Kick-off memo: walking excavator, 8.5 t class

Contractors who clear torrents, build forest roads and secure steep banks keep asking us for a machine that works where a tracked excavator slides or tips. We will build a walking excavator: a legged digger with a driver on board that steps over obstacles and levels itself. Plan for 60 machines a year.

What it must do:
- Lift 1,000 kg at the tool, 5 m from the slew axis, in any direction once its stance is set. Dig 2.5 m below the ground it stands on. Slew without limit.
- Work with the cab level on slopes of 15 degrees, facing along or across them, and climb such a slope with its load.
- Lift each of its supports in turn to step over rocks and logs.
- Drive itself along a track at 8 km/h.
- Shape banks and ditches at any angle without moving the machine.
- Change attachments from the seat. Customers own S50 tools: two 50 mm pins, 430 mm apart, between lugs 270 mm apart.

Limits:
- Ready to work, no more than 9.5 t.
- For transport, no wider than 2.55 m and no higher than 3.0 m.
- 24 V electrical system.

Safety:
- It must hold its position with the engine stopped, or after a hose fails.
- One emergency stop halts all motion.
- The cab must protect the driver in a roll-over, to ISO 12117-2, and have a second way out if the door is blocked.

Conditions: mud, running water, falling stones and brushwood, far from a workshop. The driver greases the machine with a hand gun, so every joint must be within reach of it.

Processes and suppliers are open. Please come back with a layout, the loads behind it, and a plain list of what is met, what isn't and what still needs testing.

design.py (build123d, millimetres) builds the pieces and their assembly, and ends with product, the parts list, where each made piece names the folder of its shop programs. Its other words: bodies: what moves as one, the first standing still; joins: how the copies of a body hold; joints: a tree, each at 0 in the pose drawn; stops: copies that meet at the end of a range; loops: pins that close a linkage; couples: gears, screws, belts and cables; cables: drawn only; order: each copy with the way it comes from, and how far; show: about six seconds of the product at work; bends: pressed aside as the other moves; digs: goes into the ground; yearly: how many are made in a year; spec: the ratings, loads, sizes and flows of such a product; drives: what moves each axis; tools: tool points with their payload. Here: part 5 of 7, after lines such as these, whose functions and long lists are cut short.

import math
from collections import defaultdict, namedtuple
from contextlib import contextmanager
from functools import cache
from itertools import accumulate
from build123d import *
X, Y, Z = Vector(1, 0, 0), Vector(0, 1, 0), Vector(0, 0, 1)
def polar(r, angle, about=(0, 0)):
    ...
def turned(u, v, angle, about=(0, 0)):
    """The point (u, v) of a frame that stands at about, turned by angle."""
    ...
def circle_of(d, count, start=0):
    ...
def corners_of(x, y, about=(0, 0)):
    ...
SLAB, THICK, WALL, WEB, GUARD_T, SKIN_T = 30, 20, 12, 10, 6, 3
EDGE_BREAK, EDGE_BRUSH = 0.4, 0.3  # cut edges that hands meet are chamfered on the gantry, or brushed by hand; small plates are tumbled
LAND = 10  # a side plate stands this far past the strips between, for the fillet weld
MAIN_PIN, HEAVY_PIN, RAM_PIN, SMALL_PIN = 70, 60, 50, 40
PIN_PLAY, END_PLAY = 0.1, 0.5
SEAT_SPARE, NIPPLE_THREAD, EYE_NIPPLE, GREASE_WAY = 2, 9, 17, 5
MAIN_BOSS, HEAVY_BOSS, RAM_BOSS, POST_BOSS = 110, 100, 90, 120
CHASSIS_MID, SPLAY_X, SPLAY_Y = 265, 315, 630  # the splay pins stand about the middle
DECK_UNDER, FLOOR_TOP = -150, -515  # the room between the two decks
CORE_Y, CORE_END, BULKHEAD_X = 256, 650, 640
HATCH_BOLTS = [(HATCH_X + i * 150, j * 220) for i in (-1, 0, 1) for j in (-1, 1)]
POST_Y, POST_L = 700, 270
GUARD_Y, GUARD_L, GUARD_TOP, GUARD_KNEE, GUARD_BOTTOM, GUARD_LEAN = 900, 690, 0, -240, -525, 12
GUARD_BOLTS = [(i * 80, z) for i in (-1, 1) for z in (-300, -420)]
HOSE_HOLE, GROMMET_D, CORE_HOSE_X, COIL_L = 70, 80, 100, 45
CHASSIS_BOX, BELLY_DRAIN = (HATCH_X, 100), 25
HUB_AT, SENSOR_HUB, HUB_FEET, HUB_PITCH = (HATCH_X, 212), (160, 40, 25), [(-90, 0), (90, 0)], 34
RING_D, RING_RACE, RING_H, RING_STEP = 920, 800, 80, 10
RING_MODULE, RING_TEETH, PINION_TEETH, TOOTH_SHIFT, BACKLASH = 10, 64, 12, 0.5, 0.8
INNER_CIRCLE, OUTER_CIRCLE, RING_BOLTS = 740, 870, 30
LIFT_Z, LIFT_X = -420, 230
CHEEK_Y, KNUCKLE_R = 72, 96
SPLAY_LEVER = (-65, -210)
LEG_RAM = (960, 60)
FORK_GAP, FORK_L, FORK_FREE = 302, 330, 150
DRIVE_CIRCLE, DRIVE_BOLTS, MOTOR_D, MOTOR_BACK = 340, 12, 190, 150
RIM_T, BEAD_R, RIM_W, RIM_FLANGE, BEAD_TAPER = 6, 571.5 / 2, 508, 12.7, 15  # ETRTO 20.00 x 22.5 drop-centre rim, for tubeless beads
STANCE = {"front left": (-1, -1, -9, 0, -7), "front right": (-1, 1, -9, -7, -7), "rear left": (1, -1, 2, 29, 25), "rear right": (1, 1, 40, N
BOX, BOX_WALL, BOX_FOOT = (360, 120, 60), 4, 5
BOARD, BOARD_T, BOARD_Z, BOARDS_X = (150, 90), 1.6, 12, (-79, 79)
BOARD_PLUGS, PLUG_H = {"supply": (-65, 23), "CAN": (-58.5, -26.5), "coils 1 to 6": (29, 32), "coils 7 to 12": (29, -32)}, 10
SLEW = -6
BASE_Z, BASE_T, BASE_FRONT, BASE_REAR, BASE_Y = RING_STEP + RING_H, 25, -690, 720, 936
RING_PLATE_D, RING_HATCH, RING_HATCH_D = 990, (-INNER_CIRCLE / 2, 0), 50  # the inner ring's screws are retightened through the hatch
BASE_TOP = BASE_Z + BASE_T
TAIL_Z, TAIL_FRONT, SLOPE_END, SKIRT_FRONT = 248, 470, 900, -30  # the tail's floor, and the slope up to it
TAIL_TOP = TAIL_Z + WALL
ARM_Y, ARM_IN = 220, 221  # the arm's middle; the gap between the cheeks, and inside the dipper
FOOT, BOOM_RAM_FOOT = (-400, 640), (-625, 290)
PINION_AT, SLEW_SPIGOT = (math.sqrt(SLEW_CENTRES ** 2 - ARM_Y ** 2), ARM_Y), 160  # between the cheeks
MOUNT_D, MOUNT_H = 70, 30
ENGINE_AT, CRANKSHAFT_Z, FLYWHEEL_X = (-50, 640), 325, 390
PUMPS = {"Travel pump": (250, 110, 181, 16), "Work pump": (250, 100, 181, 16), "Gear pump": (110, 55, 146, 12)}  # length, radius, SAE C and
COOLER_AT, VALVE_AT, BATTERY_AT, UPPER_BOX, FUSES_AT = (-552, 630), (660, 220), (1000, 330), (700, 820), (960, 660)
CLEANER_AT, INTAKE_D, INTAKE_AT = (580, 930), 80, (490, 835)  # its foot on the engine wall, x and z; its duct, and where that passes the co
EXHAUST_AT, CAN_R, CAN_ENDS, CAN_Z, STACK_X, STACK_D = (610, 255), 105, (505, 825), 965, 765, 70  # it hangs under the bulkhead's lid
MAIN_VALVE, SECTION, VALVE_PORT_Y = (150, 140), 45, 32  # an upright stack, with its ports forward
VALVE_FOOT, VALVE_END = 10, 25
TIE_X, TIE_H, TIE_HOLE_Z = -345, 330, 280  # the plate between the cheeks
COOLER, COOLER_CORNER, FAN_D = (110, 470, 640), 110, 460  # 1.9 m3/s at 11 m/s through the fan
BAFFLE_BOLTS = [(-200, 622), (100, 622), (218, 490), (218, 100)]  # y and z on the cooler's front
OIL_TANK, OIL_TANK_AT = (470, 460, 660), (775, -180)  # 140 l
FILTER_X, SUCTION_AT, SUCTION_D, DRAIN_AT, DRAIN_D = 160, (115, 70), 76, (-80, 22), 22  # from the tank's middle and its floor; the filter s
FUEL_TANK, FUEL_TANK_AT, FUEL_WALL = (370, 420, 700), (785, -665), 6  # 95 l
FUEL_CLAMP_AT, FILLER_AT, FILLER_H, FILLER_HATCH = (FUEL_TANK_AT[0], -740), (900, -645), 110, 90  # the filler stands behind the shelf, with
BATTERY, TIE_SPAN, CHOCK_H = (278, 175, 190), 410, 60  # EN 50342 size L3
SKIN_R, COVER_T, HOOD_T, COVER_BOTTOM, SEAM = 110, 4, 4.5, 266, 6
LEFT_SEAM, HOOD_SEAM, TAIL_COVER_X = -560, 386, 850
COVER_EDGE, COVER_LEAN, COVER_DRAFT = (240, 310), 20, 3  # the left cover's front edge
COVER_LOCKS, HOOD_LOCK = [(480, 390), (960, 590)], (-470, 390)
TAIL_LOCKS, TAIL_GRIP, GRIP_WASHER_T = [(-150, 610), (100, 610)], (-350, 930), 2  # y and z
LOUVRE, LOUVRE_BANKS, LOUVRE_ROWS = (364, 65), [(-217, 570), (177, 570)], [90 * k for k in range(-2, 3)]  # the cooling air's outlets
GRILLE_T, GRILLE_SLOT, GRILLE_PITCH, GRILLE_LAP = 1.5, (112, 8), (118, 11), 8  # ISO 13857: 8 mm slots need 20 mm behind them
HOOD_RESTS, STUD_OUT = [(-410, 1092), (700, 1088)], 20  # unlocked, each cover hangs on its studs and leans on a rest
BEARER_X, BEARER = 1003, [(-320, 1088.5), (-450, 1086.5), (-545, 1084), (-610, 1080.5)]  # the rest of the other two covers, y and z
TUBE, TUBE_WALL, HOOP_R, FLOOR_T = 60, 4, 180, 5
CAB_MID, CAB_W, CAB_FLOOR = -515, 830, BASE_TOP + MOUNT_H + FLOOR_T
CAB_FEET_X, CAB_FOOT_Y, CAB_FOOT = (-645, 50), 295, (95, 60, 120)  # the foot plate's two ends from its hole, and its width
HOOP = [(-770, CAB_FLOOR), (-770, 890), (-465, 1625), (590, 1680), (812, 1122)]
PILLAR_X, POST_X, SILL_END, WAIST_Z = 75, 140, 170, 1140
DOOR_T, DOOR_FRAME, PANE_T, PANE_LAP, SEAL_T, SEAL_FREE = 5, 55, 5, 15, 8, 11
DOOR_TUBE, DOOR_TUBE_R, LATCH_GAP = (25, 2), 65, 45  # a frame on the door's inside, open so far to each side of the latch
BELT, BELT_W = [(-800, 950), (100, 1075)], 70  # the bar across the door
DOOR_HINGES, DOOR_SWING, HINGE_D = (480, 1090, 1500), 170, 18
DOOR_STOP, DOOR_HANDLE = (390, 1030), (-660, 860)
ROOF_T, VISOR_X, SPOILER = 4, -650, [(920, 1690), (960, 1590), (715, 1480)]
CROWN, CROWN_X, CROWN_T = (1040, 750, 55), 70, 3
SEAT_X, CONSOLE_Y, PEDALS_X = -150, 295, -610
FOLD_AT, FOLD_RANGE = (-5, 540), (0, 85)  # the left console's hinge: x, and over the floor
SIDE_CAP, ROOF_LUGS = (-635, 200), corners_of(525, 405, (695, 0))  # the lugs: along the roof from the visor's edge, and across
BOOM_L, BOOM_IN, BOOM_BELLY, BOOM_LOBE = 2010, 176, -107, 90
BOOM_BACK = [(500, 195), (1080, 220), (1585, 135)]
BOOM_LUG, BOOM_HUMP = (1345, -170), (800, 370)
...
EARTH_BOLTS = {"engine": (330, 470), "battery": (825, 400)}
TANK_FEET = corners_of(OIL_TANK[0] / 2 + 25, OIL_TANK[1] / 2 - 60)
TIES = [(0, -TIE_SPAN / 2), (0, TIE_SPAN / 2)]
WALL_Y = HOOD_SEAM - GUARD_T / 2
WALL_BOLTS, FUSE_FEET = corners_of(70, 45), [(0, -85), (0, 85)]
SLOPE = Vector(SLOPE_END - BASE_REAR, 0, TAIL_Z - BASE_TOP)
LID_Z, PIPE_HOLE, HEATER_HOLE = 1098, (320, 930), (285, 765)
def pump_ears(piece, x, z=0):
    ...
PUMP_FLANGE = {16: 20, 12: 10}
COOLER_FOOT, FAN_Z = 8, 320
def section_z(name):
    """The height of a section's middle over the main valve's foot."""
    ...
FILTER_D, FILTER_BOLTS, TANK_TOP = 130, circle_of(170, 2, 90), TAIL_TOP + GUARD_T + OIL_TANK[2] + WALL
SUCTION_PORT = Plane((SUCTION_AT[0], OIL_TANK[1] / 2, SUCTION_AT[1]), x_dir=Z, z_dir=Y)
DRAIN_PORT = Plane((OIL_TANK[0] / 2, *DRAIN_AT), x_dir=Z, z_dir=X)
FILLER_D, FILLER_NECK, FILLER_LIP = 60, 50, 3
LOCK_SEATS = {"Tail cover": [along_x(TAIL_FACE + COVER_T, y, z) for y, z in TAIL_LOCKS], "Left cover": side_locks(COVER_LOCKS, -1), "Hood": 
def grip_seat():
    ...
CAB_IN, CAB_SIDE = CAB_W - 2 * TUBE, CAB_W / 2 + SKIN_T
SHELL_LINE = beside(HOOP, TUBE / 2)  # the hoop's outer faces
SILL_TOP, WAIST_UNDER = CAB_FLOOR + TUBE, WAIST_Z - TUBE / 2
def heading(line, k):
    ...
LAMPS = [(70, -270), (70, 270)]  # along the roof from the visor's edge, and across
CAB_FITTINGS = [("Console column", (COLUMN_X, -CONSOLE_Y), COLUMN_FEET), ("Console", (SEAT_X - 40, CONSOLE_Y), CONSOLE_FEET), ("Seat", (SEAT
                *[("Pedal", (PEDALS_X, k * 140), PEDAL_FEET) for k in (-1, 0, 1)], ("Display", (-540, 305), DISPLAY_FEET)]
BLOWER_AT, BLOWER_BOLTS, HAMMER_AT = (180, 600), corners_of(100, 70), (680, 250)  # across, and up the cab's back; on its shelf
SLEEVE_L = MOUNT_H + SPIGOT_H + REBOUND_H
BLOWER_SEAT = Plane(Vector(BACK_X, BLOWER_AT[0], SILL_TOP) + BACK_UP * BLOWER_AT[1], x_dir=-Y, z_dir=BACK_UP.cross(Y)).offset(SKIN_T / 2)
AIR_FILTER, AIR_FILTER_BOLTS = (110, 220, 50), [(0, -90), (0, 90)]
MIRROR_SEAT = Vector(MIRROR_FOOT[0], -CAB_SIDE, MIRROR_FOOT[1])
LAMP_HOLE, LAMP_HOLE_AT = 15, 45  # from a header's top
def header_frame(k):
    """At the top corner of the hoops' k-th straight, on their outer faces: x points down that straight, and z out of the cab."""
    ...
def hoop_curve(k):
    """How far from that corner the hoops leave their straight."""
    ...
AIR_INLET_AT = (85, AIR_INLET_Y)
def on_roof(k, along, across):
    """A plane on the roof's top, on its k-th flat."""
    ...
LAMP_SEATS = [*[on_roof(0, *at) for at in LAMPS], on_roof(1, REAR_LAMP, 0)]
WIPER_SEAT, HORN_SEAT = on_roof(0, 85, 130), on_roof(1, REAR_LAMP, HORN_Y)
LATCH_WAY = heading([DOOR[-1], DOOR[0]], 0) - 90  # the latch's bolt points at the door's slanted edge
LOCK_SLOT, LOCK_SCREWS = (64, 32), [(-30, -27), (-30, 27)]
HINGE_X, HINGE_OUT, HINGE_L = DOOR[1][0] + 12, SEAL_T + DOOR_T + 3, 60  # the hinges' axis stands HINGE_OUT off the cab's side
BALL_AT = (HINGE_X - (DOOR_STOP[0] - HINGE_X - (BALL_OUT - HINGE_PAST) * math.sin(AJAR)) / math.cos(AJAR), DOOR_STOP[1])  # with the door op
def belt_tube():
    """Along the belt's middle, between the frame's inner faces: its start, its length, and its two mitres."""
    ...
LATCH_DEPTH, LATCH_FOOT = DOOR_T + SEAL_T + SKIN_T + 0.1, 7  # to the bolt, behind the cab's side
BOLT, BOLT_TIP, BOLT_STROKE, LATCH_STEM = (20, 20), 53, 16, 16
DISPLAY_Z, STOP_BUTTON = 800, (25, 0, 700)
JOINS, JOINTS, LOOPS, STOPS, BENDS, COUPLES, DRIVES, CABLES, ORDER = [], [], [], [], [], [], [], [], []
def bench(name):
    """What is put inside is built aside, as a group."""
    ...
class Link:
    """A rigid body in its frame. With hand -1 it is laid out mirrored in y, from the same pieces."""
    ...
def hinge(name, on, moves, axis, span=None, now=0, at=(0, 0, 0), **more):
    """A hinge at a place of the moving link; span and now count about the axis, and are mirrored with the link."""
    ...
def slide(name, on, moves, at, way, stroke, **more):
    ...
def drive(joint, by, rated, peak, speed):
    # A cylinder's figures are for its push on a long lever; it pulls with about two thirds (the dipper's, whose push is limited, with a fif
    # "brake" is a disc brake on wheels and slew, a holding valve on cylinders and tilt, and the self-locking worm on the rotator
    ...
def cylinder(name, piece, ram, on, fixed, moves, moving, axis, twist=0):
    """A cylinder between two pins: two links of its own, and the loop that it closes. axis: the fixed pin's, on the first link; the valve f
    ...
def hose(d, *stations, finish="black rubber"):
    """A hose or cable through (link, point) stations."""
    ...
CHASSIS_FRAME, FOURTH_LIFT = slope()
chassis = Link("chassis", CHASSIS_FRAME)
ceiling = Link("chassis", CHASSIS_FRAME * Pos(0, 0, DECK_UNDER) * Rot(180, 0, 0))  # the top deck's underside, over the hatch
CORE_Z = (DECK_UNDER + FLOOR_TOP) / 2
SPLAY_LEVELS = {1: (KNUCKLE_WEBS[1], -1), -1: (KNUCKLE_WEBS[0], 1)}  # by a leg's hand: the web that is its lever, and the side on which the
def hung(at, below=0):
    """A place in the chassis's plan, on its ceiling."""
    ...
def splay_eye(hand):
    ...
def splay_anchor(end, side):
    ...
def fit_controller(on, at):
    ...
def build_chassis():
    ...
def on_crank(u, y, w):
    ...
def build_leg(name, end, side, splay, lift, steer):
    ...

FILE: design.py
def mount_legs(legs):
    """The splay cylinders go in first; each leg then comes complete, and its wheel last."""
    splayers = {}
    for g in legs:
        anchor, (_, room) = splay_anchor(g.end, g.side), SPLAY_LEVELS[g.leg.hand]
        splayers[g.name], pair = cylinder(f"{g.name} splay", "Splay", SPLAY_RAM, chassis, anchor, g.knuckle, (*SPLAY_LEVER, splay_eye(g.leg.hand)), -Z * g.leg.hand)
        splayers[g.name].put(pair, X, 1500)
        chassis.pin("Lever pin", anchor, Z * room, "Anchor lug", -Y * g.side, clip="Small circlip", onward=[Y * g.side * 400])
        drive(f"{g.name} splay", pair, 28000, 30000, 8)
    for g in legs:
        _, room = SPLAY_LEVELS[g.leg.hand]
        chassis.put(g.group, (g.end, g.side, 0), 600)
        chassis.pin("Splay pin", (CHASSIS_MID + g.end * SPLAY_X, g.side * SPLAY_Y, CORE_Z), -Z, "Deck boss", -Y * g.side, cap="Main pin cap")  # head down, to be drawn out under the machine
        splay = STANCE[g.name][2]
        to_gap = (POST_L / 2 - SPLAY_X - KNUCKLE_R) / 2 - turned(*SPLAY_LEVER, splay)[0]  # the pin comes in between the side post and the knuckle
        g.knuckle.pin("Lever pin", (*SPLAY_LEVER, splay_eye(g.leg.hand)), Z * room, "Lever lug", X, clip="Small circlip", onward=[move.rotate(Axis.Z, -splay) for move in (X * to_gap, Y * 600)])
        g.wheel.put(g.wheel_group, Y, 600)
        g.wheel.bolts("Wheel bolt", [(x, RIM_T, z) for x, z in WHEEL_HOLES], Y, 350)
    for s in (-1, 1):
        guard = Link("chassis", CHASSIS_FRAME * Pos(CHASSIS_MID, s * GUARD_Y, 0) * Rot(0, 0, 90 + 90 * s))
        with bench(("left guard", "right guard")[s > 0]) as group:
            guard.part("Side guard")
            guard.plate("Step bar", GUARD_UPPER.offset(-(GUARD_T + WALL) / 2).origin, X, GUARD_UPPER.y_dir, Y)
            guard.bolts("Foot bolt", [GUARD_UPPER.from_local_coords((*at, GUARD_T / 2)) for at in STEP_HOLES], GUARD_UPPER.z_dir)
        guard.put(group, -Y)
        chassis.bolts("Foot bolt", [(CHASSIS_MID + x, s * GUARD_Y, z) for x, z in GUARD_BOLTS], Y * s)
    return splayers


build_chassis()
LEGS = [build_leg(name, *pose) for name, pose in STANCE.items()]
SPLAYERS = mount_legs(LEGS)


# ---------------------------------------------------------------- upper body

upper = Link("upper", CHASSIS_FRAME * Rot(0, 0, SLEW))
PINION_WAY = math.degrees(math.atan2(PINION_AT[1], PINION_AT[0]))
pinion = Link("slew pinion", upper.frame * Pos(*PINION_AT, BASE_TOP) * Rot(0, 0, PINION_WAY + (-PINION_WAY - SLEW) % (360 / RING_TEETH) * RING_TEETH / PINION_TEETH))
hinge("slew", chassis, upper, Z, at=(0, 0, RING_H / 2))
hinge("slew pinion", upper, pinion, Z)


def side_view(point, y=0):
    return Vector(point[0], y, point[1])


def ram_bosses(on, piece, at, sides, gap, y=0):
    for s, side in sides.items():
        on.part(piece, side_view(at, y + s * gap / 2), Y * s, way=Y * s, weld=side)


def feet(at, places, z):
    return [(at[0] + x, at[1] + y, z) for x, y in places]


def build_upper_frame():
    base = upper.plate("Base plate", (0, 0, BASE_Z + BASE_T / 2))
    disc = upper.plate("Ring plate", (0, 0, BASE_TOP), way=Z, weld=base)
    beam = upper.plate("Tail beam", (TAIL_FRONT + WEB / 2, 0, (BASE_TOP + TAIL_Z) / 2), Y, Z, Z, weld=base)
    cheeks = {s: upper.plate("Boom cheek", (0, ARM_Y + s * CHEEK_AT, 0), X, Z, Z, weld=[base, disc, beam]) for s in (-1, 1)}
    tie = upper.plate("Cheek tie", (TIE_X, ARM_Y, BASE_TOP + TIE_H / 2), Y, Z, Z, 600, weld=[disc, *cheeks.values()])
    ram_bosses(upper, "Foot boss", FOOT, cheeks, ARM_IN, ARM_Y)
    ram_bosses(upper, "Foot ram boss", BOOM_RAM_FOOT, cheeks, ARM_IN, ARM_Y)
    floor = upper.plate("Tail floor", (0, 0, TAIL_Z + WALL / 2), way=Z, weld=beam)
    rise = SLOPE.normalized()
    foot = Vector(BASE_REAR, 0, BASE_TOP) + rise * (round(SLOPE.length) - 7) / 2 - rise.cross(Y) * GUARD_T / 2 - X * EDGE_BRUSH * rise.Z
    slope_plate = upper.plate("Tail slope", foot, Y, rise, X, weld=base)
    for s in (-1, 1):
        upper.plate("Skirt", (0, s * (BASE_Y + WEB / 2), 0), X, Z, Y * s, weld=[base, beam, floor, slope_plate])
    upper.plate("Hood post", side_view(HOOD_LOCK, BASE_Y + WEB / 2), X, Z, Y, weld=base)
    for y, _ in TAIL_LOCKS:
        upper.plate("Tail post", (0, y, 0), X, Z, Z, weld=floor)
    for at, size in ((FUEL_TANK_AT, Vector(*FUEL_TANK)), (BATTERY_AT, Vector(BATTERY[0], 2 * BATTERY[1]))):
        for way in (X, Y, -X, -Y):
            upper.plate("Chock", Vector(*at, TAIL_TOP) + way * ((abs(size.dot(way)) + GUARD_T) / 2 + END_PLAY), way.cross(Z), Z, Z, weld=floor)
    wall = upper.plate("Engine wall", (0, WALL_Y, 0), X, Z, Z, 1100, weld=[base, floor])
    bulkhead = upper.part("Tail bulkhead", way=Z, travel=1000, weld=[floor, wall])
    upper.part("Heat shield", way=X, weld=[bulkhead, wall])
    upper.plate("Wall stay", side_view(FRAME_CLAMP, ARM_Y) - Z * (HOSE_CLAMP[2] + STAY_T) / 2, way=Z, travel=600, weld=wall)
    for x, z in HOOD_RESTS:
        upper.plate("Hood rest", (x, HOOD_SEAM, z), Y, Z, Y, weld=wall)
    upper.part("Hose grommet", (TIE_X, ARM_Y, TIE_HOLE_Z), X, way=X, travel=40, press=tie)
    return disc


def fit_slew():
    swivel = chassis.put([chassis.stand("Swivel housing", (0, 0, FLOOR_TOP)), upper.stand("Swivel spool", (0, 0, FLOOR_TOP))], Z, 800)
    chassis.bolts("Guard bolt", at_height(SWIVEL_BOLTS, FLOOR_TOP + 10), Z, 600)
    bush_unit = upper.put([upper.stand(piece, (*TORQUE_BOLT, TORQUE_ARM_TOP - TORQUE_BUSH[1])) for piece in ("Torque bush", "Torque core")], Z, 40)
    JOINS.append([bush_unit[0], swivel[1], "press"])
    ring = chassis.put([chassis.stand("Inner ring"), upper.stand("Outer ring")], Z)
    chassis.bolts("Inner ring screw", at_height(circle_of(INNER_CIRCLE, RING_BOLTS), RING_H - 18), Z, 120)
    with bench("upper frame") as frame:
        disc = build_upper_frame()
    upper.put(frame, Z)
    upper.bolts("Torque bolt", [(*TORQUE_BOLT, BASE_TOP)], Z, 400)
    upper.part("Hatch plug", (*RING_HATCH, BASE_TOP), way=Z, press=disc)
    for end, side in corners_of(1, 1):  # they come in between the legs
        quarter = [(x, y, RING_STEP) for x, y in RING_HOLES if x * end > 0 and (y + 1) * side > 0]
        upper.bolts("Outer ring bolt", quarter, -Z, 102, [move.rotate(Axis.Z, -SLEW) for move in (X * end * 330, Vector(end * 250, -side * 220), X * (600 if end > 0 else -320), Z * 1500)])
    for at in feet(PINION_AT, SLEW_DOWELS, BASE_TOP):
        upper.part("Slew dowel", at, way=Z, travel=700, press=disc)
    unit = upper.put([upper.stand("Slew gearbox", (*PINION_AT, BASE_TOP)), pinion.stand("Slew pinion")], Z, 800)
    upper.bolts("Drive screw", feet(PINION_AT, SLEW_FEET, BASE_TOP + 25), Z, 700)
    COUPLES.append({"follows": "slew pinion", "drive": "slew", "ratio": -RING_TEETH / PINION_TEETH, "between": [unit[1], ring[0]]})
    drive("slew", unit, 40500, 41000, 54)
    chassis.plate("Belly plate", (0, 0, FLOOR_TOP - SLAB - WALL / 2), X, -Y, -Z)
    chassis.bolts("Belly screw", at_height(HATCH_BOLTS, FLOOR_TOP - SLAB - WALL), -Z)


def clamp_down(tie, at, height, across):
    """Two threaded rods, a bar and two nuts."""
    ends = [Vector(*at, TAIL_Z) + across * y for _, y in TIES]
    upper.put([upper.stand(tie, end) for end in ends], Z, 900)
    upper.plate("Clamp bar", (*at, TAIL_TOP + height + WEB / 2), across.cross(Z), across, Z)
    upper.bolts("Tie nut", [end + Z * (WALL + height + WEB) for end in ends], Z, 400)


def fit_tanks():
    upper.part("Main valve", (*VALVE_AT, TAIL_TOP), path=[Z * 2, -Y * 450, Z * 1000])
    for s in (-1, 1):  # the front ones come through the bulkhead's window
        upper.bolts("Foot bolt", feet(VALVE_AT, [at for at in VALVE_FEET if at[0] * s > 0], TAIL_TOP + VALVE_FOOT), Z, 450, [X * 800] if s > 0 else [-X * 150, Z * 600])
    with bench("oil tank") as tank:
        x, y = OIL_TANK_AT
        floor = upper.plate("Tank floor", (x, y, TAIL_TOP + GUARD_T / 2))
        walls = [upper.part("Port wall", (x, y, TAIL_TOP + GUARD_T), Z, X, Z, 700, weld=floor)]
        walls.append(upper.part("Tank wall", (x, y, TAIL_TOP + GUARD_T), Z, -X, Z, 700, weld=[floor, walls[0]]))
        for piece, port in (("Suction elbow", SUCTION_PORT), ("Drain socket", DRAIN_PORT)):
            upper.part(piece, port.origin + Vector(x, y, TAIL_TOP + GUARD_T), port.z_dir, port.x_dir, port.z_dir, weld=walls[0])
        lid = upper.plate("Tank lid", (x, y, TANK_TOP - WALL / 2), way=Z, weld=walls)
        upper.plate("Cover bearer", X * BEARER_X, Y, Z, Z, weld=lid)
        upper.part("Oil filter", (x + FILTER_X, y, TANK_TOP), way=Z, travel=500)
        upper.bolts("Guard bolt", feet((x + FILTER_X, y), FILTER_BOLTS, TANK_TOP + 10), Z)
    upper.put(tank, path=[Z * (CHOCK_H + 5), -Y * 200, Z * 1000])
    for s, onward in ((-1, Z * 200), (1, X * 800)):
        upper.bolts("Foot bolt", feet(OIL_TANK_AT, [at for at in TANK_FEET if at[1] * s > 0], TAIL_TOP + GUARD_T), Z, 720, [onward])
    fuel = upper.part("Fuel tank", (*FUEL_TANK_AT, TAIL_TOP), way=Z, travel=900)
    neck_at = Vector(*FILLER_AT, TAIL_TOP + FUEL_TANK[2])
    grommet = upper.part("Filler grommet", neck_at, way=Z, travel=30, press=fuel)
    upper.part("Fuel filler", neck_at + Z * FILLER_LIP, way=Z, travel=650, press=grommet)
    clamp_down("Tank tie", FUEL_CLAMP_AT, FUEL_TANK[2], X)
    for s in (-1, 1):
        upper.part("Battery", (BATTERY_AT[0], BATTERY_AT[1] + s * BATTERY[1] / 2, TAIL_TOP), way=Z, travel=900)
    clamp_down("Battery tie", BATTERY_AT, BATTERY[2], Y)
    upper.bolts("Foot bolt", [(*EARTH_BOLTS["battery"], TAIL_TOP)], Z, 900)
    upper.part("Fuse box", (*FUSES_AT, TAIL_TOP), way=Z, travel=900)
    upper.bolts("Box screw", feet(FUSES_AT, FUSE_FEET, TAIL_TOP + BOX_FOOT), Z, 900)
    fit_controller(upper, (*UPPER_BOX, TAIL_TOP))


def fit_engine():
    seat = BASE_TOP + MOUNT_H
    upper.bolts("Mount", feet(ENGINE_AT, ENGINE_FEET, BASE_TOP), Z)
    upper.bolts("Foot bolt", [(*EARTH_BOLTS["engine"], BASE_TOP)], Z, 1000)
    with bench("power unit") as unit:
        upper.part("Engine", (*ENGINE_AT, seat))
        at = Vector(ENGINE_AT[0] + FLYWHEEL_X, ENGINE_AT[1], seat + CRANKSHAFT_Z)
        for piece, (length, _, _, d) in PUMPS.items():
            upper.part(piece, at, way=X)
            for ear in pump_ears(piece, PUMP_FLANGE[d]):
                upper.bolts("Drive bolt" if d == 16 else "Guard bolt", [at + Vector(ear)], X, 50, [Y * ear[1]])
            at += X * length
    upper.put(unit, Z, 1100)
    for s in (-1, 1):
        upper.bolts("Guard bolt", feet(ENGINE_AT, [at for at in ENGINE_FEET if at[1] * s > 0], seat + 8), Z, 40, [Y * s * 42, Z * 1000])
    cleaner = Vector(CLEANER_AT[0], HOOD_SEAM, CLEANER_AT[1])
    upper.plate("Air cleaner", cleaner, X, -Z, Y, 700)
    upper.bolts("Foot bolt", [cleaner + Vector(x, -GUARD_T, z) for x, z in WALL_BOLTS], -Y, 40, [X * 700])
    upper.part("Exhaust", path=[-Z * 2, X * 600, Z * 400])
    upper.bolts("Foot bolt", feet(EXHAUST_AT, WALL_BOLTS, LID_Z), Z)


def fit_cooler():
    upper.part("Cooler", (*COOLER_AT, BASE_TOP), path=[Z * 800, Y * 45, Z * 400])
    upper.bolts("Guard bolt", feet(COOLER_AT, COOLER_FEET, BASE_TOP + COOLER_FOOT), Z, 700)
    front = COOLER_AT[0] - COOLER[0] / 2
    upper.plate("Cooler baffle", X * (front - SKIN_T / 2), Y, Z, -X)
    upper.bolts("Plug bolt", [(front - SKIN_T, COOLER_AT[1] + y, BASE_TOP + z) for y, z in BAFFLE_BOLTS], -X)

def fit_covers():
    with bench("tail cover") as tail:
        seat = grip_seat()
        upper.part("Tail cover")
        upper.part("Cover grip", seat.origin, seat.z_dir, way=seat.z_dir)
        upper.bolts("Grip screw", [seat.offset(-COVER_T).origin], -seat.z_dir)
    with bench("hood") as hood:
        shell = upper.part("Hood")
        for at in LOUVRE_BANKS:
            upper.plate("Hood grille", side_view(at, BASE_Y + WEB - GRILLE_T / 2), X, Z, -Y, 700, glue=shell)
    for piece, group, wall, onward in (("Tail cover", tail, COVER_T, X), ("Left cover", None, COVER_T, -Y.rotate(Axis.Z, COVER_DRAFT + 1)), ("Hood", hood, HOOD_T, Y)):
        locks = LOCK_SEATS[piece]
        out = locks[0].z_dir
        upper.bolts("Cover stud", [seat.offset(-wall).origin for seat in locks], out)
        upper.put(group or upper.stand(piece), path=[out * (STUD_OUT + 1), onward * 700])
        upper.bolts("Cover lock", [seat.origin for seat in locks], out)


# ---------------------------------------------------------------- cab

cab = Link("upper", upper.frame * Pos(0, CAB_MID, 0))
door = Link("door", cab.frame)
DOOR_FACE = -CAB_SIDE - SEAL_T - DOOR_T
LATCH_FRAME = cab.frame * Pos(side_view(DOOR_HANDLE, DOOR_FACE)) * Rot(90, 0, 0) * Rot(0, 0, LATCH_WAY)
latch, handle = Link("door", LATCH_FRAME), Link("door handle", LATCH_FRAME)
armrest = Link("left console", cab.frame * Pos(FOLD_AT[0], -CONSOLE_Y, CAB_FLOOR + FOLD_AT[1]))
FRONT_HEADER, REAR_HEADER = header_frame(1), header_frame(3)
LAMP_HOLES = [seat.offset(-SKIN_T / 2).origin + seat.x_dir * LAMP_HOLE_AT + Y * LAMPS[1][1] for seat in (FRONT_HEADER, REAR_HEADER)]
AIR_INLET, DEMISTER_SEAT = REAR_HEADER.from_local_coords(AIR_INLET_AT), FRONT_HEADER.from_local_coords((hoop_curve(1) - 20, 0, -SKIN_T))


def pointing(angle):
    return X.rotate(Axis.Y, -angle)


def upright(piece, at, y, angle, way, **joins):
    """A piece of the cab's side view, turned by angle."""
    return cab.plate(piece, side_view(at, y), pointing(angle), pointing(angle + 90), way, 900, **joins)


def build_cab_frame():
    floor = cab.plate("Cab floor", (0, 0, CAB_FLOOR - FLOOR_T / 2))
    hoops, sills, posts, sides = {}, {}, [], {}
    for s in (-1, 1):
        y = s * (CAB_W - TUBE) / 2
        hoops[s] = upright("Cab hoop", (0, 0), y, 0, Z, weld=floor)
        sill = sills[s] = upright("Sill", (HOOP[0][0] + TUBE / 2, CAB_FLOOR + TUBE / 2), y, 0, Y * s, weld=[floor, hoops[s]])
        pillar = upright("Door pillar", (PILLAR_X, SILL_TOP), y, 90, Y * s, weld=[sill, hoops[s]])
        rail = upright("Waist rail", (PILLAR_X + TUBE / 2, WAIST_Z), y, 0, Y * s, weld=[pillar, hoops[s]])
        posts += [upright("Rear post", (POST_X, SILL_TOP), y, 90 - COVER_LEAN, Y * s, weld=[sill, rail]), rail]
        sides[s] = upright("Cab side" if s < 0 else "Right cab side", (0, 0), s * (CAB_W + SKIN_T) / 2, 0, Y * s, weld=[floor, hoops[s], pillar, rail])
    straights = [math.dist(a, b) for a, b in zip(HOOP, HOOP[1:])]
    tubes = []
    for k, along in ((0, TUBE / 2), (2, 150), (2, straights[2] - 160), (3, straights[3] - 35)):
        rise = heading(HOOP, k)
        tubes.append(cab.plate("Cross tube", side_view(polar(along, rise, HOOP[k]), -CAB_IN / 2), Y, pointing(rise), pointing(rise + 90), weld=hoops.values()))
    rear = cab.plate("Cross tube", (SILL_END - TUBE / 2, -CAB_IN / 2, CAB_FLOOR + TUBE / 2), Y, X, X, weld=[floor, *sills.values()])
    for x, tube in zip(CAB_FEET_X, (tubes[0], rear)):
        for s, sill in sills.items():
            cab.plate("Cab foot", (x, s * CAB_FOOT_Y, CAB_FLOOR + THICK / 2), way=Z, travel=80, weld=[floor, sill, tube])
    cab.part("Cab back", way=X - Z, travel=900, weld=[*posts, *sides.values()])
    headers = [cab.part(piece, seat.origin, seat.z_dir, seat.x_dir, seat.z_dir, weld=[*hoops.values(), *sides.values()]) for piece, seat in (("Front header", FRONT_HEADER), ("Rear header", REAR_HEADER))]
    roof = cab.part("Roof", way=Z, weld=[*hoops.values(), *sides.values(), *headers])
    for seat in (on_roof(0, *at) for at in ROOF_LUGS):
        cab.plate("Roof lug", seat.origin, seat.x_dir, seat.z_dir, Z, weld=roof)
    rise = heading(HOOP, 1)
    upright("Grab rail", polar(50, rise, SHELL_LINE[1]), 16 - CAB_W / 2, rise, pointing(rise + 90), weld=hoops[-1])
    return hoops, sides, headers, roof


def hang_door(side):
    stop = cab.part("Door stop", side_view(DOOR_STOP, -CAB_SIDE), -Y, way=-Y, travel=20)
    seal = upright("Door seal", (0, 0), -CAB_SIDE - SEAL_FREE / 2, 0, -Y, glue=side)  # in the shop it is stuck on after painting, with the door open
    with bench("door") as group:
        leaf = door.plate("Door", (0, DOOR_FACE + DOOR_T / 2, 0), X, Z)
        inside, rise = DOOR_FACE + DOOR_T + DOOR_TUBE[0] / 2, heading(BELT, 0)
        frame = door.plate("Door frame", (0, inside, 0), X, Z, Y, weld=leaf)
        door.plate("Belt tube", side_view(tuple(belt_tube()[0]), inside), pointing(rise), pointing(rise + 90), Y, weld=[leaf, frame])
    door.put(group, -Y)
    for z in DOOR_HINGES:
        at = (HINGE_X, -CAB_SIDE - HINGE_OUT, z)
        pair = cab.put([cab.stand("Hinge foot", at), door.stand("Hinge leaf", at)], -Y, 100)
        JOINS.extend([[pair[0], side, "weld"], [pair[1], leaf, "weld"]])
    for piece in ("Lower door pane", "Upper door pane"):
        door.plate(piece, (0, DOOR_FACE - PANE_T / 2, 0), X, Z, -Y, glue=leaf)
    ball = door.part("Door ball", side_view(BALL_AT, DOOR_FACE), -Y, way=-Y, travel=20)
    unit = door.put([latch.stand("Latch case"), handle.stand("Door handle")], path=[Y * 150, -X * 400])
    door.put([latch.stand("Latch bolt", at, -Z) for at in at_height(LOCK_SCREWS, -DOOR_T - LATCH_FOOT)], path=[Y * 150, -X * 400])
    slide("door handle", door, handle, (0, 0, -LATCH_DEPTH), -X, BOLT_STROKE, holds_by=unit)
    hinge("door", cab, door, Z, (0, DOOR_SWING), at=(HINGE_X, -CAB_SIDE - HINGE_OUT, DOOR_HINGES[1]), after={"door handle": BOLT_STROKE}, holds_by=[unit[1], side])
    STOPS.extend([{"joint": "door", "at": 0, "between": [leaf, seal]}, {"joint": "door", "at": DOOR_SWING, "between": [ball, stop]}])
    BENDS.append([stop, ball])


def glaze(piece, k, way, *seats):
    rise = heading(HOOP, k)
    return cab.plate(piece, side_view(polar(PANE_T / 2, rise + 90, SHELL_LINE[k])), pointing(rise), Y, pointing(way), glue=seats)


def fit_headers(headers):
    """The fresh air's inlet, the demister, and the ways out for the lights' cables."""
    out = REAR_HEADER.z_dir
    cab.part("Air inlet", AIR_INLET, out, REAR_HEADER.x_dir, path=[out * 5, REAR_HEADER.x_dir * 150, X * 400])
    cab.bolts("Plug bolt", [AIR_INLET - out * SKIN_T + Y * y for _, y in AIR_FILTER_BOLTS], -out, 25, [-Z * 200])
    cab.part("Demister", DEMISTER_SEAT, -FRONT_HEADER.z_dir, -FRONT_HEADER.x_dir, FRONT_HEADER.x_dir - FRONT_HEADER.z_dir * 0.1, 300, glue=headers[0])
    for plate, seat, at in zip(headers, (FRONT_HEADER, REAR_HEADER), LAMP_HOLES):
        cab.part("Lamp grommet", at, seat.z_dir, way=seat.z_dir, travel=20, press=plate)


def fit_cab():
    with bench("cab") as group:
        hoops, sides, headers, roof = build_cab_frame()
        fit_headers(headers)
        cab.part("Port plug", side_view(BOOM_RAM_FOOT, (CAB_W + SKIN_T) / 2), -Y, way=-Y, travel=20, press=sides[1])
        cab.part("Mirror", way=-Y)
        cab.bolts("Pad bolt", [MIRROR_SEAT + Y * SKIN_T], Y, 150, [-X * 400])
        cab.part("Blower", BLOWER_SEAT.origin, BLOWER_SEAT.z_dir, BLOWER_SEAT.x_dir, -X, 1400)
        cab.bolts("Plug bolt", [BLOWER_SEAT.from_local_coords((*at, -SKIN_T)) for at in BLOWER_BOLTS], -BLOWER_SEAT.z_dir)
        cab.part("Escape hammer", (*HAMMER_AT, WAIST_UNDER), path=[Z * 10, -X * 1500])
        cab.bolts("Plug bolt", [(*HAMMER_AT, WAIST_UNDER - SKIN_T)], -Z)
        for at in CAB_FEET:
            upper.part("Rebound ring", (*at, CAB_FLOOR + THICK), path=[Z * 80, -X * 1000])
            upper.part("Rebound washer", (*at, BASE_TOP + SLEEVE_L + WEB / 2), path=[Z * 80, -X * 1000])
        for piece, at, places in CAB_FITTINGS:
            unit = [cab.stand(piece, (*at, CAB_FLOOR))]
            if piece == "Console column":
                unit.append(armrest.stand("Folding console"))
                hinge("left console", cab, armrest, Y, FOLD_RANGE, holds_by=unit)
            cab.put(unit, path=[Z * 70, -X * 1400])
            cab.bolts("Pad bolt", feet(at, places, CAB_FLOOR - FLOOR_T), -Z)
        cab.part("Stop button", Vector(*at, CAB_FLOOR) + Vector(STOP_BUTTON), X, way=X, travel=60)
        crown = on_roof(0, CROWN_X - VISOR_X, 0)
        cab.part("Roof crown", crown.origin, crown.z_dir, crown.x_dir, Z, glue=roof)
        hang_door(sides[-1])
        cab.part("Side reflector", side_view(SIDE_CAP, -CAB_SIDE), -Y, way=-Y, glue=sides[-1])
        glaze("Rear screen", 3, -45, *hoops.values(), headers[1])
        upright("Right pane", (0, 0), CAB_SIDE + PANE_T / 2, 0, Y, glue=sides[1])
        for s, side in sides.items():
            upright("Quarter pane", (0, 0), s * (CAB_SIDE + PANE_T / 2), 0, Y * s, glue=side)
    upper.bolts("Mount sleeve", at_height(CAB_FEET, BASE_TOP), Z)
    upper.bolts("Cab mount", at_height(CAB_FEET, BASE_TOP), Z, 100)
    upper.put(group, Z, 1500)
    for x, y in CAB_FEET:  # the rear ones come in between the seat and the consoles
        onward = [Y * math.copysign(95, CAB_MID - y), -X * 1000] if x > 0 else [-X * 300]
        upper.bolts("Cab bolt", [(x, y, BASE_TOP + SLEEVE_L + WEB)], Z, 125, onward)
    screens = [glaze("Foot screen", 0, 180, *hoops.values()), glaze("Windscreen", 1, 195, *hoops.values(), headers[0])]
    upright("Screen seal", (0, 0), 0, 0, pointing(169), glue=screens)
    cab.part("Wiper", way=pointing(190), travel=300)
    cab.bolts("Pad bolt", [WIPER_SEAT.origin], WIPER_SEAT.z_dir)
    for seat in LAMP_SEATS:
        ahead = math.copysign(1, seat.origin.X)
        cab.part("Work light", seat.origin - seat.z_dir * ROOF_T, seat.z_dir, -seat.x_dir * ahead, X * ahead - Z * (0.3 if ahead < 0 else 3))
        cab.bolts("Pad bolt", [seat.origin], seat.z_dir)
    cab.part("Horn", HORN_SEAT.offset(-ROOF_T).origin, HORN_SEAT.z_dir, way=X - Z * 3)
    cab.bolts("Pad bolt", [HORN_SEAT.origin], HORN_SEAT.z_dir)


fit_slew()
fit_tanks()
fit_engine()

# ---------------------------------------------------------------- arm

boom = Link("boom", upper.frame * Pos(FOOT[0], ARM_Y, FOOT[1]) * Rot(0, 0, 180) * Rot(0, -BOOM_UP, 0))
dipper = Link("dipper", boom.frame * Pos(BOOM_L, 0, 0) * Rot(0, DIPPER_BEND, 0))
slider = Link("inner dipper", dipper.frame)


def linkage():
    """The directions of rocker and link in the dipper's side view, and the pin between them."""
    reach = Vector(*polar(HANGER_L, BUCKET_OPEN + HANGER_LEAD, BUCKET_PIN)) - Vector(*ROCKER_PIN)
    rocker = math.degrees(math.atan2(reach.Y, reach.X) + math.acos((ROCKER_L ** 2 + reach.length ** 2 - LINK_L ** 2) / (2 * ROCKER_L * reach.length)))
    span = reach - Vector(*polar(ROCKER_L, rocker))
    return rocker, math.degrees(math.atan2(span.Y, span.X)), polar(ROCKER_L, rocker, ROCKER_PIN)


ROCKER_UP, LINK_UP, ROCKER_TOP = linkage()
rocker = Link("rocker", slider.frame * Pos(side_view(ROCKER_PIN)) * Rot(0, -ROCKER_UP, 0))
link = Link("link", slider.frame * Pos(side_view(ROCKER_TOP)) * Rot(0, -LINK_UP, 0))
hanger = Link("hanger", slider.frame * Pos(side_view(BUCKET_PIN)) * Rot(0, -BUCKET_OPEN, 0))
yoke = Link("yoke", hanger.frame * Pos(TILT_X, 0, TILT_Z) * Rot(TILT, 0, 0))
bucket = Link("bucket", yoke.frame * Pos(0, 0, -YOKE_DROP - SLAB - ROTATOR_H - COUPLER_DROP) * Rot(0, 0, ROTATION))
wedge = Link("coupler wedge", bucket.frame)

hinge("boom", upper, boom, -Y, BOOM_RANGE, BOOM_UP)
hinge("dipper", boom, dipper, Y, DIPPER_RANGE, DIPPER_BEND)
slide("telescope", dipper, slider, (DIPPER_MOUTH, 0, DIPPER_Z), X, TELESCOPE_RAM.stroke)
hinge("bucket", slider, hanger, -Y, BUCKET_RANGE, BUCKET_OPEN)
hinge("rocker", slider, rocker, -Y)  # no range on these two: they swing only as their loop leads them
hinge("link", rocker, link, -Y)
LOOPS.append({"between": [link.name, hanger.name], "at": list(link.point((LINK_L, 0, 0))), "axis": list(link.way(Y))})
hinge("tilt", hanger, yoke, X, TILT_RANGE, TILT)
hinge("rotate", yoke, bucket, Z)
slide("coupler lock", bucket, wedge, (WEDGE_TAIL, 0, -RAM_PIN / 2), -X, WEDGE_STROKE)


def hose_posts(on, places, sides, half):
    for s, side in sides.items():
        for at in places:
            on.part("Hose post", side_view(at, s * half), Y * s, way=Y * s, weld=side)


def hose_keepers(on, places, half):
    for s in (-1, 1):
        on.put([on.stand("Hose keeper", side_view(at, s * (half + SHIELD_GAP + GUARD_T / 2)), Y) for at in places], Y * s)
        on.bolts("Guard bolt", [side_view(at, s * (half + SHIELD_GAP + GUARD_T)) for at in places], Y * s)


BOOM_CLAMP = (1700, 60)
BOOM_EDGE = side_view(tuple(-tangent(Vector(*BOOM_BACK[0]), 0, Vector(), BOOM_LOBE)))  # along the sides' upper edges, from the foot
BOOM_STAY = Plane(BOOM_EDGE * BOOM_STAY_X + BOOM_EDGE.cross(Y) * BOOM_LOBE, x_dir=BOOM_EDGE, z_dir=BOOM_EDGE.cross(Y))
BOOM_ROW = BOOM_STAY.offset(STAY_T + HOSE_CLAMP[2] / 2)


def fit_hose_clamp(on, row, way):
    """way: where the hoses' x points. The shells close round the hoses once those are laid"""
    on.part("Hose clamp", row.origin, row.z_dir, way, row.z_dir, 200)
    on.bolts("Clamp bolt", [row.from_local_coords((0, s * CLAMP_BOLT_Y, HOSE_CLAMP[2] / 2)) for s in (-1, 1)], row.z_dir, 100)


def build_boom():
    first = boom.plate("Boom side", (0, -(BOOM_IN + WEB) / 2, 0), X, Z)
    strips = [boom.plate(piece, (0, 0, 0), X, Z, Y, weld=first) for piece in ("Boom belly", "Boom back")]
    boom.plate("Boom baffle", (BOOM_BACK[1][0], 0, BOOM_BELLY + BELLY_RISE + LAND + WEB + BAFFLE_H / 2), Y, Z, Y, weld=[first, strips[0]])
    sides = {-1: first, 1: boom.plate("Boom side", (0, (BOOM_IN + WEB) / 2, 0), X, Z, Y, weld=strips)}
    nipples = {0: -X, BOOM_L: X}
    tubes = {x: boom.part("Boom boss", (x, 0, 0), Y, way, Y, weld=sides.values()) for x, way in nipples.items()}
    ram_bosses(boom, "Boom ram boss", BOOM_LUG, sides, BOOM_IN)
    ram_bosses(boom, "Long ram boss", BOOM_HUMP, sides, BOOM_IN)
    hose_posts(boom, [*SHIELD_POSTS, BOOM_CLAMP], sides, BOOM_OUT / 2)
    boom.plate("Boom stay", BOOM_STAY.offset(STAY_T / 2).origin, BOOM_STAY.x_dir, Y, Z, weld=sides.values())
    for x, tube in tubes.items():
        boom.bushes("Main bush", tube, (x, 0, 0), Y, BOOM_BOSS_L, nipples[x] * MAIN_BOSS / 2, Z)


def build_dipper():
    first = dipper.plate("Dipper side", (0, -(ARM_IN + WEB) / 2, 0), X, Z)
    flanges = [dipper.plate("Dipper flange", (0, 0, DIPPER_Z + s * (ARM_IN + THICK) / 2), way=Y, weld=first) for s in (-1, 1)]
    sides = {-1: first, 1: dipper.plate("Dipper side", (0, (ARM_IN + WEB) / 2, 0), X, Z, Y, weld=flanges)}
    dipper.plate("Dipper end", (DIPPER_TAIL + 10 + INSET, 0, DIPPER_Z), Y, Z, -X, weld=[*flanges, *sides.values()])
    ram_bosses(dipper, "Arm boss", (0, 0), sides, ARM_IN)
    ram_bosses(dipper, "Long ram boss", DIPPER_LUG, sides, ARM_IN)
    ram_bosses(dipper, "Telescope boss", TELESCOPE_PIN, sides, ARM_IN)
    hose_posts(dipper, HOSE_GUIDES[1:], sides, ARM_IN / 2 + WEB)
    for s, side in sides.items():
        dipper.part("Grease block", side_view(GREASE_PIPE[0], s * (ARM_IN / 2 + WEB)), Y * s, way=Y * s, weld=side)
    for face in SLIDER_FACES:
        dipper.bolts("Grease nipple", [Vector(FLANGE_TAIL_X if face.Z else TAIL_PAD_X, 0, DIPPER_Z) + face * (ARM_IN / 2 + (THICK if face.Z else WEB))], face, 20)


def fit_pad(on, at, face, way, wide=False):
    """A pad and its shim, under a wall whose inner face lies at that place."""
    pad = on.part("Flange pad" if wide else "Mouth pad", at - face * PAD_SHIM, -face, X, path=way)
    on.part("Flange shim" if wide else "Pad shim", at, -face, X, path=way)
    return pad


def fit_plug(on, pad, at, face, wall, onward=()):
    outside, flange = at + face * wall, face * PLUG_FLANGE[1]
    on.part("Side plug" if wall == WEB else "Flange plug", outside, face, X, path=[face * 30, *onward], press=pad)
    on.bolts("Plug bolt", [outside + flange + face.cross(X) * y for _, y in PLUG_SCREWS], face, 20, onward)
    on.bolts("Grease nipple", [outside + flange], face, 20, onward)


def mouth(face):
    return Vector(FLANGE_MOUTH_X if face.Z else MOUTH_PAD_X, 0, DIPPER_Z) + face * ARM_IN / 2


def build_slider():
    flange_z = (SLIDER - SLIDER_FLANGE) / 2
    bottom = slider.plate("Slider flange", (0, 0, DIPPER_Z - flange_z))
    slider.part("Slider boss", (SLIDER_PIN_X, 0, DIPPER_Z - SLIDER / 2 + SLIDER_FLANGE), way=Z, weld=bottom)
    webs = {s: slider.plate("Slider web", (0, s * (SLIDER - SLIDER_WALL) / 2, DIPPER_Z), X, Z, Z, weld=bottom) for s in (-1, 1)}
    flanges = {-1: bottom, 1: slider.plate("Slider flange", (0, 0, DIPPER_Z + flange_z), way=Z, weld=webs.values())}
    strips = [slider.plate(piece, (0, 0, 0), X, Z, X, weld=flanges[s]) for piece, s in (("Nose top", 1), ("Nose bottom", -1))]
    sides = {s: slider.plate("Saddle side", (0, s * (SLIDER + SADDLE_T) / 2, 0), X, Z, Y * s, weld=[webs[s], *flanges.values(), *strips]) for s in (-1, 1)}
    pad_top = DIPPER_HIGH + END_PLAY + PAD_STACK
    slider.plate("Saddle floor", (SADDLE_PAD_X, 0, pad_top + WEB / 2), way=Z, weld=sides.values())
    slider.plate("Saddle lid", (0, 0, 0), X, Z, Z, weld=sides.values())
    ram_bosses(slider, "Long ram boss", SADDLE_PIN, sides, SLIDER)
    nipples = {ROCKER_PIN: Z, BUCKET_PIN: X}
    tubes = {at: slider.part("Nose boss", side_view(at), Y, way, Y, weld=sides.values()) for at, way in nipples.items()}
    hose_posts(slider, HOSE_GUIDES[:1], sides, SLIDER / 2 + SADDLE_T)
    for at, boss_tube in tubes.items():
        slider.bushes("Linkage bush", boss_tube, side_view(at), Y, NOSE_BOSS_L, nipples[at] * RAM_BOSS / 2, Z)
    for s in (-1, 1):
        seat = Vector(TAIL_PAD_X, s * SLIDER / 2, DIPPER_Z)
        slider.part("Pad shim", seat, Y * s, X, way=Y * s, travel=20)
        slider.part("Tail pad", seat + Y * s * PAD_SHIM, Y * s, X, way=Y * s, travel=20, glue=webs[s])
    for s in (-1, 1):
        seat = Vector(FLANGE_TAIL_X, 0, DIPPER_Z + s * SLIDER / 2)
        slider.part("Flange shim", seat, Z * s, X, way=Z * s, travel=20)
        pad = slider.part("Flange pad", seat + Z * s * PAD_SHIM, Z * s, X, way=Z * s, travel=20)
        slider.part("Pad key", seat + Z * s * PAD_SHIM, Z * s, X, way=Z * s, travel=30, press=pad, glue=flanges[s])
    pad = fit_pad(slider, Vector(SADDLE_PAD_X, 0, pad_top), Z, [X * 250, Z * 400])  # the same pad serves under the saddle
    fit_plug(slider, pad, Vector(SADDLE_PAD_X, 0, pad_top), Z, WEB, [X * 250, Z * 300])


def build_link():
    tube = link.part("Link boss", (LINK_L, 0, 0), Y)
    sides = {s: link.plate("Link side", (0, s * (LINK_FORK + THICK) / 2, 0), X, Z, Y * s, weld=tube) for s in (-1, 1)}
    eyes = {s: link.part("Link eye", (0, s * LINK_FORK / 2, 0), Y * s, Z, way=Y * s, weld=side) for s, side in sides.items()}
    link.bushes("Linkage bush", tube, (LINK_L, 0, 0), Y, NOSE_BOSS_L, X * RAM_BOSS / 2, Z)
    for s, eye in eyes.items():
        link.sealed_bush("Linkage bush", eye, (0, s * NOSE_BOSS_L / 2, 0), Y * s, -Z)
        link.part("Eye wiper", (0, s * LINK_FORK / 2, 0), Y * s, way=-Y * s, travel=20, press=eye)
        link.bolts("Grease nipple", [(0, s * (NOSE_BOSS_L / 2 - EYE_NIPPLE), RAM_BOSS / 2)], Z, 30)


def build_fork_side(on, piece, s, pins, way=None, **joins):
    """A rocker or a hanger's cheek, with a boss at each pin."""
    side = on.plate(piece, (0, s * (NOSE_OUT + THICK) / 2, 0), X, Z, way, **joins)
    for at in pins:
        on.part("Linkage boss", side_view(at, s * (NOSE_OUT / 2 + THICK)), Y * s, way=Y * s, weld=side)


def build_tiltrotator():
    under, top = -YOKE_DROP - SLAB, COUPLER_DROP
    with bench("hanger") as top_group:  # the cheeks are welded to the bare housing, before the actuator's maker fits its inside
        actuator = hanger.put([hanger.stand("Tilt housing", (TILT_X, 0, TILT_Z)), yoke.stand("Tilt shaft")])
        for s in (-1, 1):
            build_fork_side(hanger, "Hanger cheek", s, [(0, 0), LINK_PIN], Y * s, weld=actuator[0])
        hanger.part("Tool valve", (TILT_X + TOOL_VALVE_X, 0, TILT_TOP), way=Z)
        hanger.bolts("Pad bolt", feet((TILT_X + TOOL_VALVE_X, 0), TOOL_VALVE_FEET, TILT_TOP + 8), Z, 200)
    with bench("tiltrotator") as group:
        plate = yoke.plate("Yoke plate", (0, 0, under + SLAB / 2))
        for s in (-1, 1):
            yoke.plate("Yoke ear", (s * (YOKE_IN + SLAB / 2), 0, 0), Y, Z, Z, weld=plate)
        drive("rotate", yoke.put([yoke.stand("Rotator case", (0, 0, under)), bucket.stand("Rotator ring", (0, 0, top + ROTATOR_H))], -Z), 5000, 6000, 45)
        yoke.bolts("Rotator bolt", at_height(ROTATOR_BOLTS, -YOKE_DROP), Z, 250)
        drive("coupler lock", bucket.put([bucket.stand("Coupler body"), wedge.stand("Coupler wedge")], -Z), 15000, 20000, 60)
        bucket.bolts("Rotator bolt", at_height(COUPLER_BOLTS, top - COUPLER_TOP), -Z, 120)
        hanger.put(top_group, Z)
        drive("tilt", actuator, 9000, 9700, 30)
        for s in (-1, 1):
            yoke.part("Tilt shim", X * s * (TILT_FACE + TILT_SHIM / 2), X, Y, way=Z.rotate(Axis.X, -TILT), travel=350)
            yoke.part("Tilt hub", X * s * (YOKE_IN + SLAB), X * s, Y, way=X * s, travel=80)
            yoke.bolts("Tilt screw", [(s * (YOKE_IN + SLAB + HUB_T), y, z) for y, z in TILT_BOLTS], X * s, 80)
    return group


def build_bucket():
    shell = bucket.plate("Bucket shell", (0, 0, 0), X, Z)
    beams = [bucket.plate("Bucket beam", (x, -SHELL_W / 2, BUCKET_TOP - (GUARD_T + BUCKET_BEAM[0]) / 2), Y, X, -Y, 700, weld=shell) for x in BEAMS_X]
    top = bucket.plate("Bucket top", (0, 0, LUG_FOOT - WALL / 2), way=Z, weld=shell)
    ahead, up = side_view(tuple(LIP_WAY)), side_view(tuple(LIP_WAY.cross(Z)))
    root = side_view(tuple(LIP)) + up * (THICK - GUARD_T) / 2
    edge = bucket.part("Cutting edge", root, up, ahead, way=ahead, weld=shell)
    for s in (-1, 1):
        bucket.plate("Bucket side", (0, s * (SHELL_W + WEB) / 2, 0), X, Z, Y * s, weld=[shell, *beams, edge])
        lug = bucket.plate("Bucket lug", (0, s * (COUPLER_W + THICK) / 2, 0), X, Z, Z, weld=top)
        for x in GUSSETS_X:
            bucket.plate("Bucket gusset", (x, s * (COUPLER_W / 2 + THICK), LUG_FOOT), Y * s, Z, Z, weld=[top, lug])
    for k in range(TEETH):
        bucket.part("Tooth", root + Y * (k / (TEETH - 1) - 0.5) * (SHELL_W - 100), up, ahead, way=ahead, weld=edge)


def build_arm():
    foot, lug, hump = side_view(BOOM_RAM_FOOT, ARM_Y), side_view(BOOM_LUG), side_view(BOOM_HUMP)
    rams = {}
    with bench("boom") as boom_group:
        build_boom()
    with bench("inner dipper") as slider_group:
        build_slider()
        rod_pin = Vector(SLIDER_PIN_X, 0, TELESCOPE_PIN[1])
        rams["telescope"], pair = cylinder("telescope", "Telescope", TELESCOPE_RAM, dipper, side_view(TELESCOPE_PIN), slider, rod_pin, -Y, twist=90)
        slider.put(pair, -X, 1900)
        slider.pin("Slider pin", (SLIDER_PIN_X, 0, DIPPER_Z), -Z, "Slider flange", X, clip="Small circlip")
        pads = [fit_pad(dipper, mouth(face), face, [way * 400], wide=bool(face.Z)) for face, way in zip(SLIDER_FACES, (Y, Y, -Z, -Y))]  # they ride in on it
        STOPS.extend({"joint": "telescope", "at": at, "between": pair} for at in (0, TELESCOPE_RAM.stroke))
        drive("telescope", pair, 80000, 87000, 400)
    with bench("link") as link_group:
        build_link()
    rockers = {}
    for s, name in ((-1, "right rocker"), (1, "left rocker")):
        with bench(name) as rockers[s]:
            build_fork_side(rocker, "Rocker", s, [(0, 0), (ROCKER_L, 0)])
    tiltrotator = build_tiltrotator()
    with bench("bucket") as bucket_group:
        build_bucket()
    with bench("dipper") as dipper_group:
        build_dipper()
        dipper.put(slider_group, X, 2000)
        dipper.pin("Telescope pin", side_view(TELESCOPE_PIN), -Y, "Telescope boss", X, clip="Small circlip")
        end = DIPPER_TAIL + 10 + LAND
        dipper.plate("End cover", (end - COVER_T / 2, 0, DIPPER_Z), Y, Z, -X)
        dipper.bolts("Plug bolt", [(end - COVER_T, y, DIPPER_Z + z) for y, z in END_BOLTS], -X)
        for face, pad in zip(SLIDER_FACES, pads):
            fit_plug(dipper, pad, mouth(face), face, THICK if face.Z else WEB, [Z * 300] * (face.Z > 0))
        rams["bucket"], pair = cylinder("bucket", "Bucket", BUCKET_RAM, slider, side_view(SADDLE_PIN), rocker, (ROCKER_L, 0, 0), Y)
        slider.put(pair, X + Z)
        slider.pin("Saddle pin", side_view(SADDLE_PIN), -Y, "Long ram boss", -X, cap="Ram pin cap")
        drive("bucket", pair, 52000, 55000, 60)
        link.put(link_group, X + Z)
        for s, group in rockers.items():
            rocker.put(group, Y * s)
        hanger.put(tiltrotator, -Z)
        for on, at, flat in ((rocker, (0, 0), X), (rocker, (ROCKER_L, 0), -X), (hanger, (0, 0), X), (hanger, LINK_PIN, -Z)):
            on.pin("Linkage pin", side_view(at), Y, "Linkage boss", flat, cap="Ram pin cap")
    boom.put(boom_group, X)
    upper.pin("Arm pin", side_view(FOOT, ARM_Y), Y, "Foot boss", -Z, cap="Main pin cap")  # drawn through the engine wall, between fan and belt guard
    rams["boom"], pair = cylinder("boom", "Boom", BOOM_RAM, upper, foot, boom, lug, Y)
    upper.put(pair, -X)
    upper.pin("Foot ram pin", foot, -Y, "Foot ram boss", -Z, cap="Heavy pin cap")  # drawn through the port in the cab's side
    boom.pin("Boom ram pin", lug, Y, "Boom ram boss", Z, cap="Heavy pin cap")
    drive("boom", pair, 156000, 173000, 22)
    rams["dipper"], pair = cylinder("dipper", "Dipper", DIPPER_RAM, boom, hump, dipper, side_view(DIPPER_LUG), Y)
    rams["dipper"].put(pair, Z)
    boom.pin("Hump pin", hump, Y, "Long ram boss", -Z, cap="Ram pin cap")
    dipper.put(dipper_group, Z)
    dipper.pin("Arm pin", (0, 0, 0), Y, "Arm boss", Z, cap="Main pin cap")
    dipper.pin("Long ram pin", side_view(DIPPER_LUG), Y, "Long ram boss", Z, cap="Ram pin cap")
    drive("dipper", pair, 92000, 99000, 33)
    bucket.put(bucket_group, -Z)
    for s in (-1, 1):
        bucket.pin("Coupler pin", (s * COUPLER_PINS / 2, 0, 0), Y, "Bucket lug", -X * s, cap="Ram pin cap")
        boom.plate("Hose shield", (0, s * (BOOM_OUT / 2 + SHIELD_GAP + GUARD_T / 2), 0), X, Z, Y * s, 150)
        boom.bolts("Guard bolt", [side_view(at, s * (BOOM_OUT / 2 + SHIELD_GAP + GUARD_T)) for at in SHIELD_POSTS], Y * s)
    fit_hose_clamp(upper, Plane(side_view(FRAME_CLAMP, ARM_Y)), -X)
    fit_hose_clamp(boom, BOOM_ROW, BOOM_EDGE)
    hose_keepers(boom, [BOOM_CLAMP], BOOM_OUT / 2)
    hose_keepers(dipper, HOSE_GUIDES[1:], ARM_IN / 2 + WEB)
    hose_keepers(slider, HOSE_GUIDES[:1], SLIDER / 2 + SADDLE_T)
    return rams


ARM_RAMS = build_arm()
fit_cooler()
fit_cab()
fit_covers()


# ---------------------------------------------------------------- hoses and cables


def bundle(lanes, *stations):
    """Hoses side by side. A lane is (diameter, across, up), and a station is (link, point, the way across)."""
    for d, u, v in lanes:
        hose(d, *[(on, Vector(at) + across * u + Z * v) for on, at, across in stations])


def socket(box, z, end, k, out=SOCKET_OUT):
    """k is 1 for the middle plug of an end, and 0 or 2 for the coils' plugs beside it."""
    return Vector(box[0] + end * (BOX[0] / 2 + out), box[1] + SOCKETS_Y[k], z + SOCKET_Z)


def box_wires(on, box, z, feed):
    """Inside a controller, from each board's plugs to the bulkhead plugs: the supply in the middle of the feed end, CAN in the middle of the other."""
    for x in BOARDS_X:
        for name, (u, v) in BOARD_PLUGS.items():
            end, k = {"supply": (feed, 1), "CAN": (-feed, 1)}.get(name, (math.copysign(1, x), 2 * (v > 0)))
            plug, wall = Vector(box[0] + x + u, box[1] + v, z + BOARD_Z + BOARD_T + PLUG_H), socket(box, z, end, k, -SOCKET_IN)
            over = [Vector(plug.X + share * (wall.X - plug.X), plug.Y + share * (wall.Y - plug.Y), wall.Z + 4) for share in (0.3, 0.7)]
            hose(5, *[(on, p) for p in (plug, plug + Vector(2 * end, 0, 9), *over, wall)])


def chassis_socket(end, k):
    """In the chassis's coordinates."""
    at = socket(hung(CHASSIS_BOX), 0, end, k)
    return Vector(at.X, -at.Y, DECK_UNDER - at.Z)


def valve_port(ram, y, face):
    """On a cylinder's holding valve: its "top", "front" or "back"."""
    return (ram.valve, y, ram.tube / 2 + 32) if face == "top" else (ram.valve + (1 if face == "front" else -1) * RAM_VALVE[0] / 2, y, ram.tube / 2 + 20)

def main_port(section, s, out=0):
    """A section's left (-1) or right port on the main valve's front, or so far ahead of it."""
    return Vector(VALVE_AT[0] - MAIN_VALVE[0] / 2 - out, VALVE_AT[1] + s * VALVE_PORT_Y, TAIL_TOP + section_z(section))


def hub_port(g):
    """A leg's outlet on the sensor hub."""
    return Vector(HUB_AT[0] + HUB_PITCH * (g.end + g.side * g.end / 2), HUB_AT[1], DECK_UNDER - SENSOR_HUB[2] - SOCKET_OUT)


def leg_lines(g):
    """Out of the chassis through its side, through the knuckle's cheek, and on inside the leg. A bow behind the knuckle is the slack for the splay, and a sag in the leg that for lift and steering."""
    x, half = CHASSIS_MID + g.end * CORE_HOSE_X, Y * g.side
    out = [(chassis, (x + 60 - 30 * g.end, CHASSIS_VALVE_AT[1] + g.side * CHASSIS_VALVE[1] / 2, CORE_Z), X * g.end), (chassis, (x, g.side * (CORE_Y - 70), CORE_Z), X * g.end), (chassis, (x, g.side * CORE_Y, CORE_Z), X * g.end), (chassis, Vector(x - g.end * 5, 0, CORE_Z) + half * (CORE_Y + 70), X * g.end)]
    hole = Vector(KNUCKLE_HOSE[0], -CHEEK_Y, KNUCKLE_HOSE[1])
    bend = [(g.knuckle, (-215, -135, 90), (X - Y * 0.3).normalized()), (g.knuckle, (-140, -85, 90), -Y), (g.knuckle, (-30, -160, 92), -Y), (g.knuckle, hole + Vector(-35, -95, 0), (X - Y * 0.6).normalized())]
    inside = [*out, *bend, (g.knuckle, hole, X), (g.knuckle, hole + Vector(35, 72, 8), (X - Y).normalized())]
    floor = [(g.knuckle, (LIFT_X + 10, 20, 105), -Y), (g.leg, (190, 0, 20), -Y), (g.leg, (500, 0, -15), -Y)]
    sag = [(g.leg, (LEG_RAM[0], 0, -45), -Y), (g.leg, (1170, 0, -80), -Y), (g.leg, (1240, 0, 30), -Y)]
    bundle([(22, -12, -17), (22, 12, -17)], *inside, *floor, *sag, (g.leg, on_crank(-270, 0, 17), -Y), (g.leg, on_crank(-FORK_FREE - 15, 0, 17), -Y),
           (g.carrier, (-95, 25, 17), (X - Y).normalized()), (g.carrier, (-55, 100, 17), X * 1.3), (g.carrier, (-25, MOTOR_BACK, 17), X * 1.7))
    bundle([(12, 0, 3)], *inside, *floor, *sag, (g.leg, on_crank(-270, 0, 20), -Y), (g.leg, on_crank(-FORK_FREE - 15, 0, 18), -Y),
           (g.carrier, (-95, 25, 30), Y), (g.carrier, (-55, 100, 32), Y), (g.carrier, (-30, MOTOR_BACK, 32), Y))  # releases the wheel's brake
    bundle([(12, -25, 3), (12, -12, 3)], *inside, *floor[:2], (g.lifter, (LIFT_RAM.valve + 205, 42, 140), Y * 2.3), (g.lifter, (LIFT_RAM.valve + 150, 56, 92), Y * 3), (g.lifter, valve_port(LIFT_RAM, 56, "front"), Y * 3))
    bundle([(12, 12, 3), (12, 25, 3)], *out, *bend[:3], (g.knuckle, (LIFT_X - 70, -200, 95), -Y), (g.leg, (250, -190, 0), -Y), (g.steerer, (-70, 0, 110), Y * g.leg.hand), (g.steerer, valve_port(STEER_RAM, -18 * g.leg.hand, "back"), Y * g.leg.hand))
    splayer = SPLAYERS[g.name]
    bundle([(12, -14, 21), (12, 14, 21)], *out[:3], (chassis, Vector(x - g.end * 30, 0, CORE_Z) + half * (CORE_Y + 110), X * g.end), (splayer, (SPLAY_RAM.valve + 130, 0, SPLAY_RAM.tube / 2 + 70), Y), (splayer, (SPLAY_RAM.valve + 30, 0, SPLAY_RAM.tube / 2 + 45), Y), (splayer, Vector(valve_port(SPLAY_RAM, 0, "top")) - Z * 21, Y))
    plug = hub_port(g) - Z * 21
    across = [(plug.X, 170, -290), (x + 10, 135, -325)] if g.side > 0 else [(plug.X, 150, -330), (x + 90, -30, -460), (x + 10, -150, -445)]
    bundle([(7, 0, 21)], *[(chassis, at, X) for at in (plug, plug - Z * 35, *across)], *inside[1:], *floor, *sag,
           (g.leg, on_crank(-270, 0, 3), -Y), (g.leg, on_crank(-FORK_FREE - 15, 0, 3), -Y), (g.carrier, (-95, 25, -30), Y), (g.carrier, (-55, 100, -35), Y), (g.carrier, (-35, MOTOR_BACK, -50), Y))  # the sensors' supply and CAN


ARM_HOSE = LANES["dipper"][0]
FOOT_LOOP = [(-290, 90), (-170, 52), (-56, 106), (90, 145)]  # in the boom's side view
LOOP_OVER_DIPPER = [(-70, 70), (90, 200), (300, 222), (470, 120), (615, 115), (665, 215), (535, 320)]
LOOP_ON_SADDLE = [(310, 345), (180, 445), (215, 570), (300, 590), (640, 470), (1035, 460), (1180, 400)]


def tool_port(y, z, out=0):
    """On the tool valve's front face, in the hanger's coordinates."""
    return hanger, (TILT_X + TOOL_VALVE_X + TOOL_VALVE[0] / 2 + out, y, TILT_TOP + z)
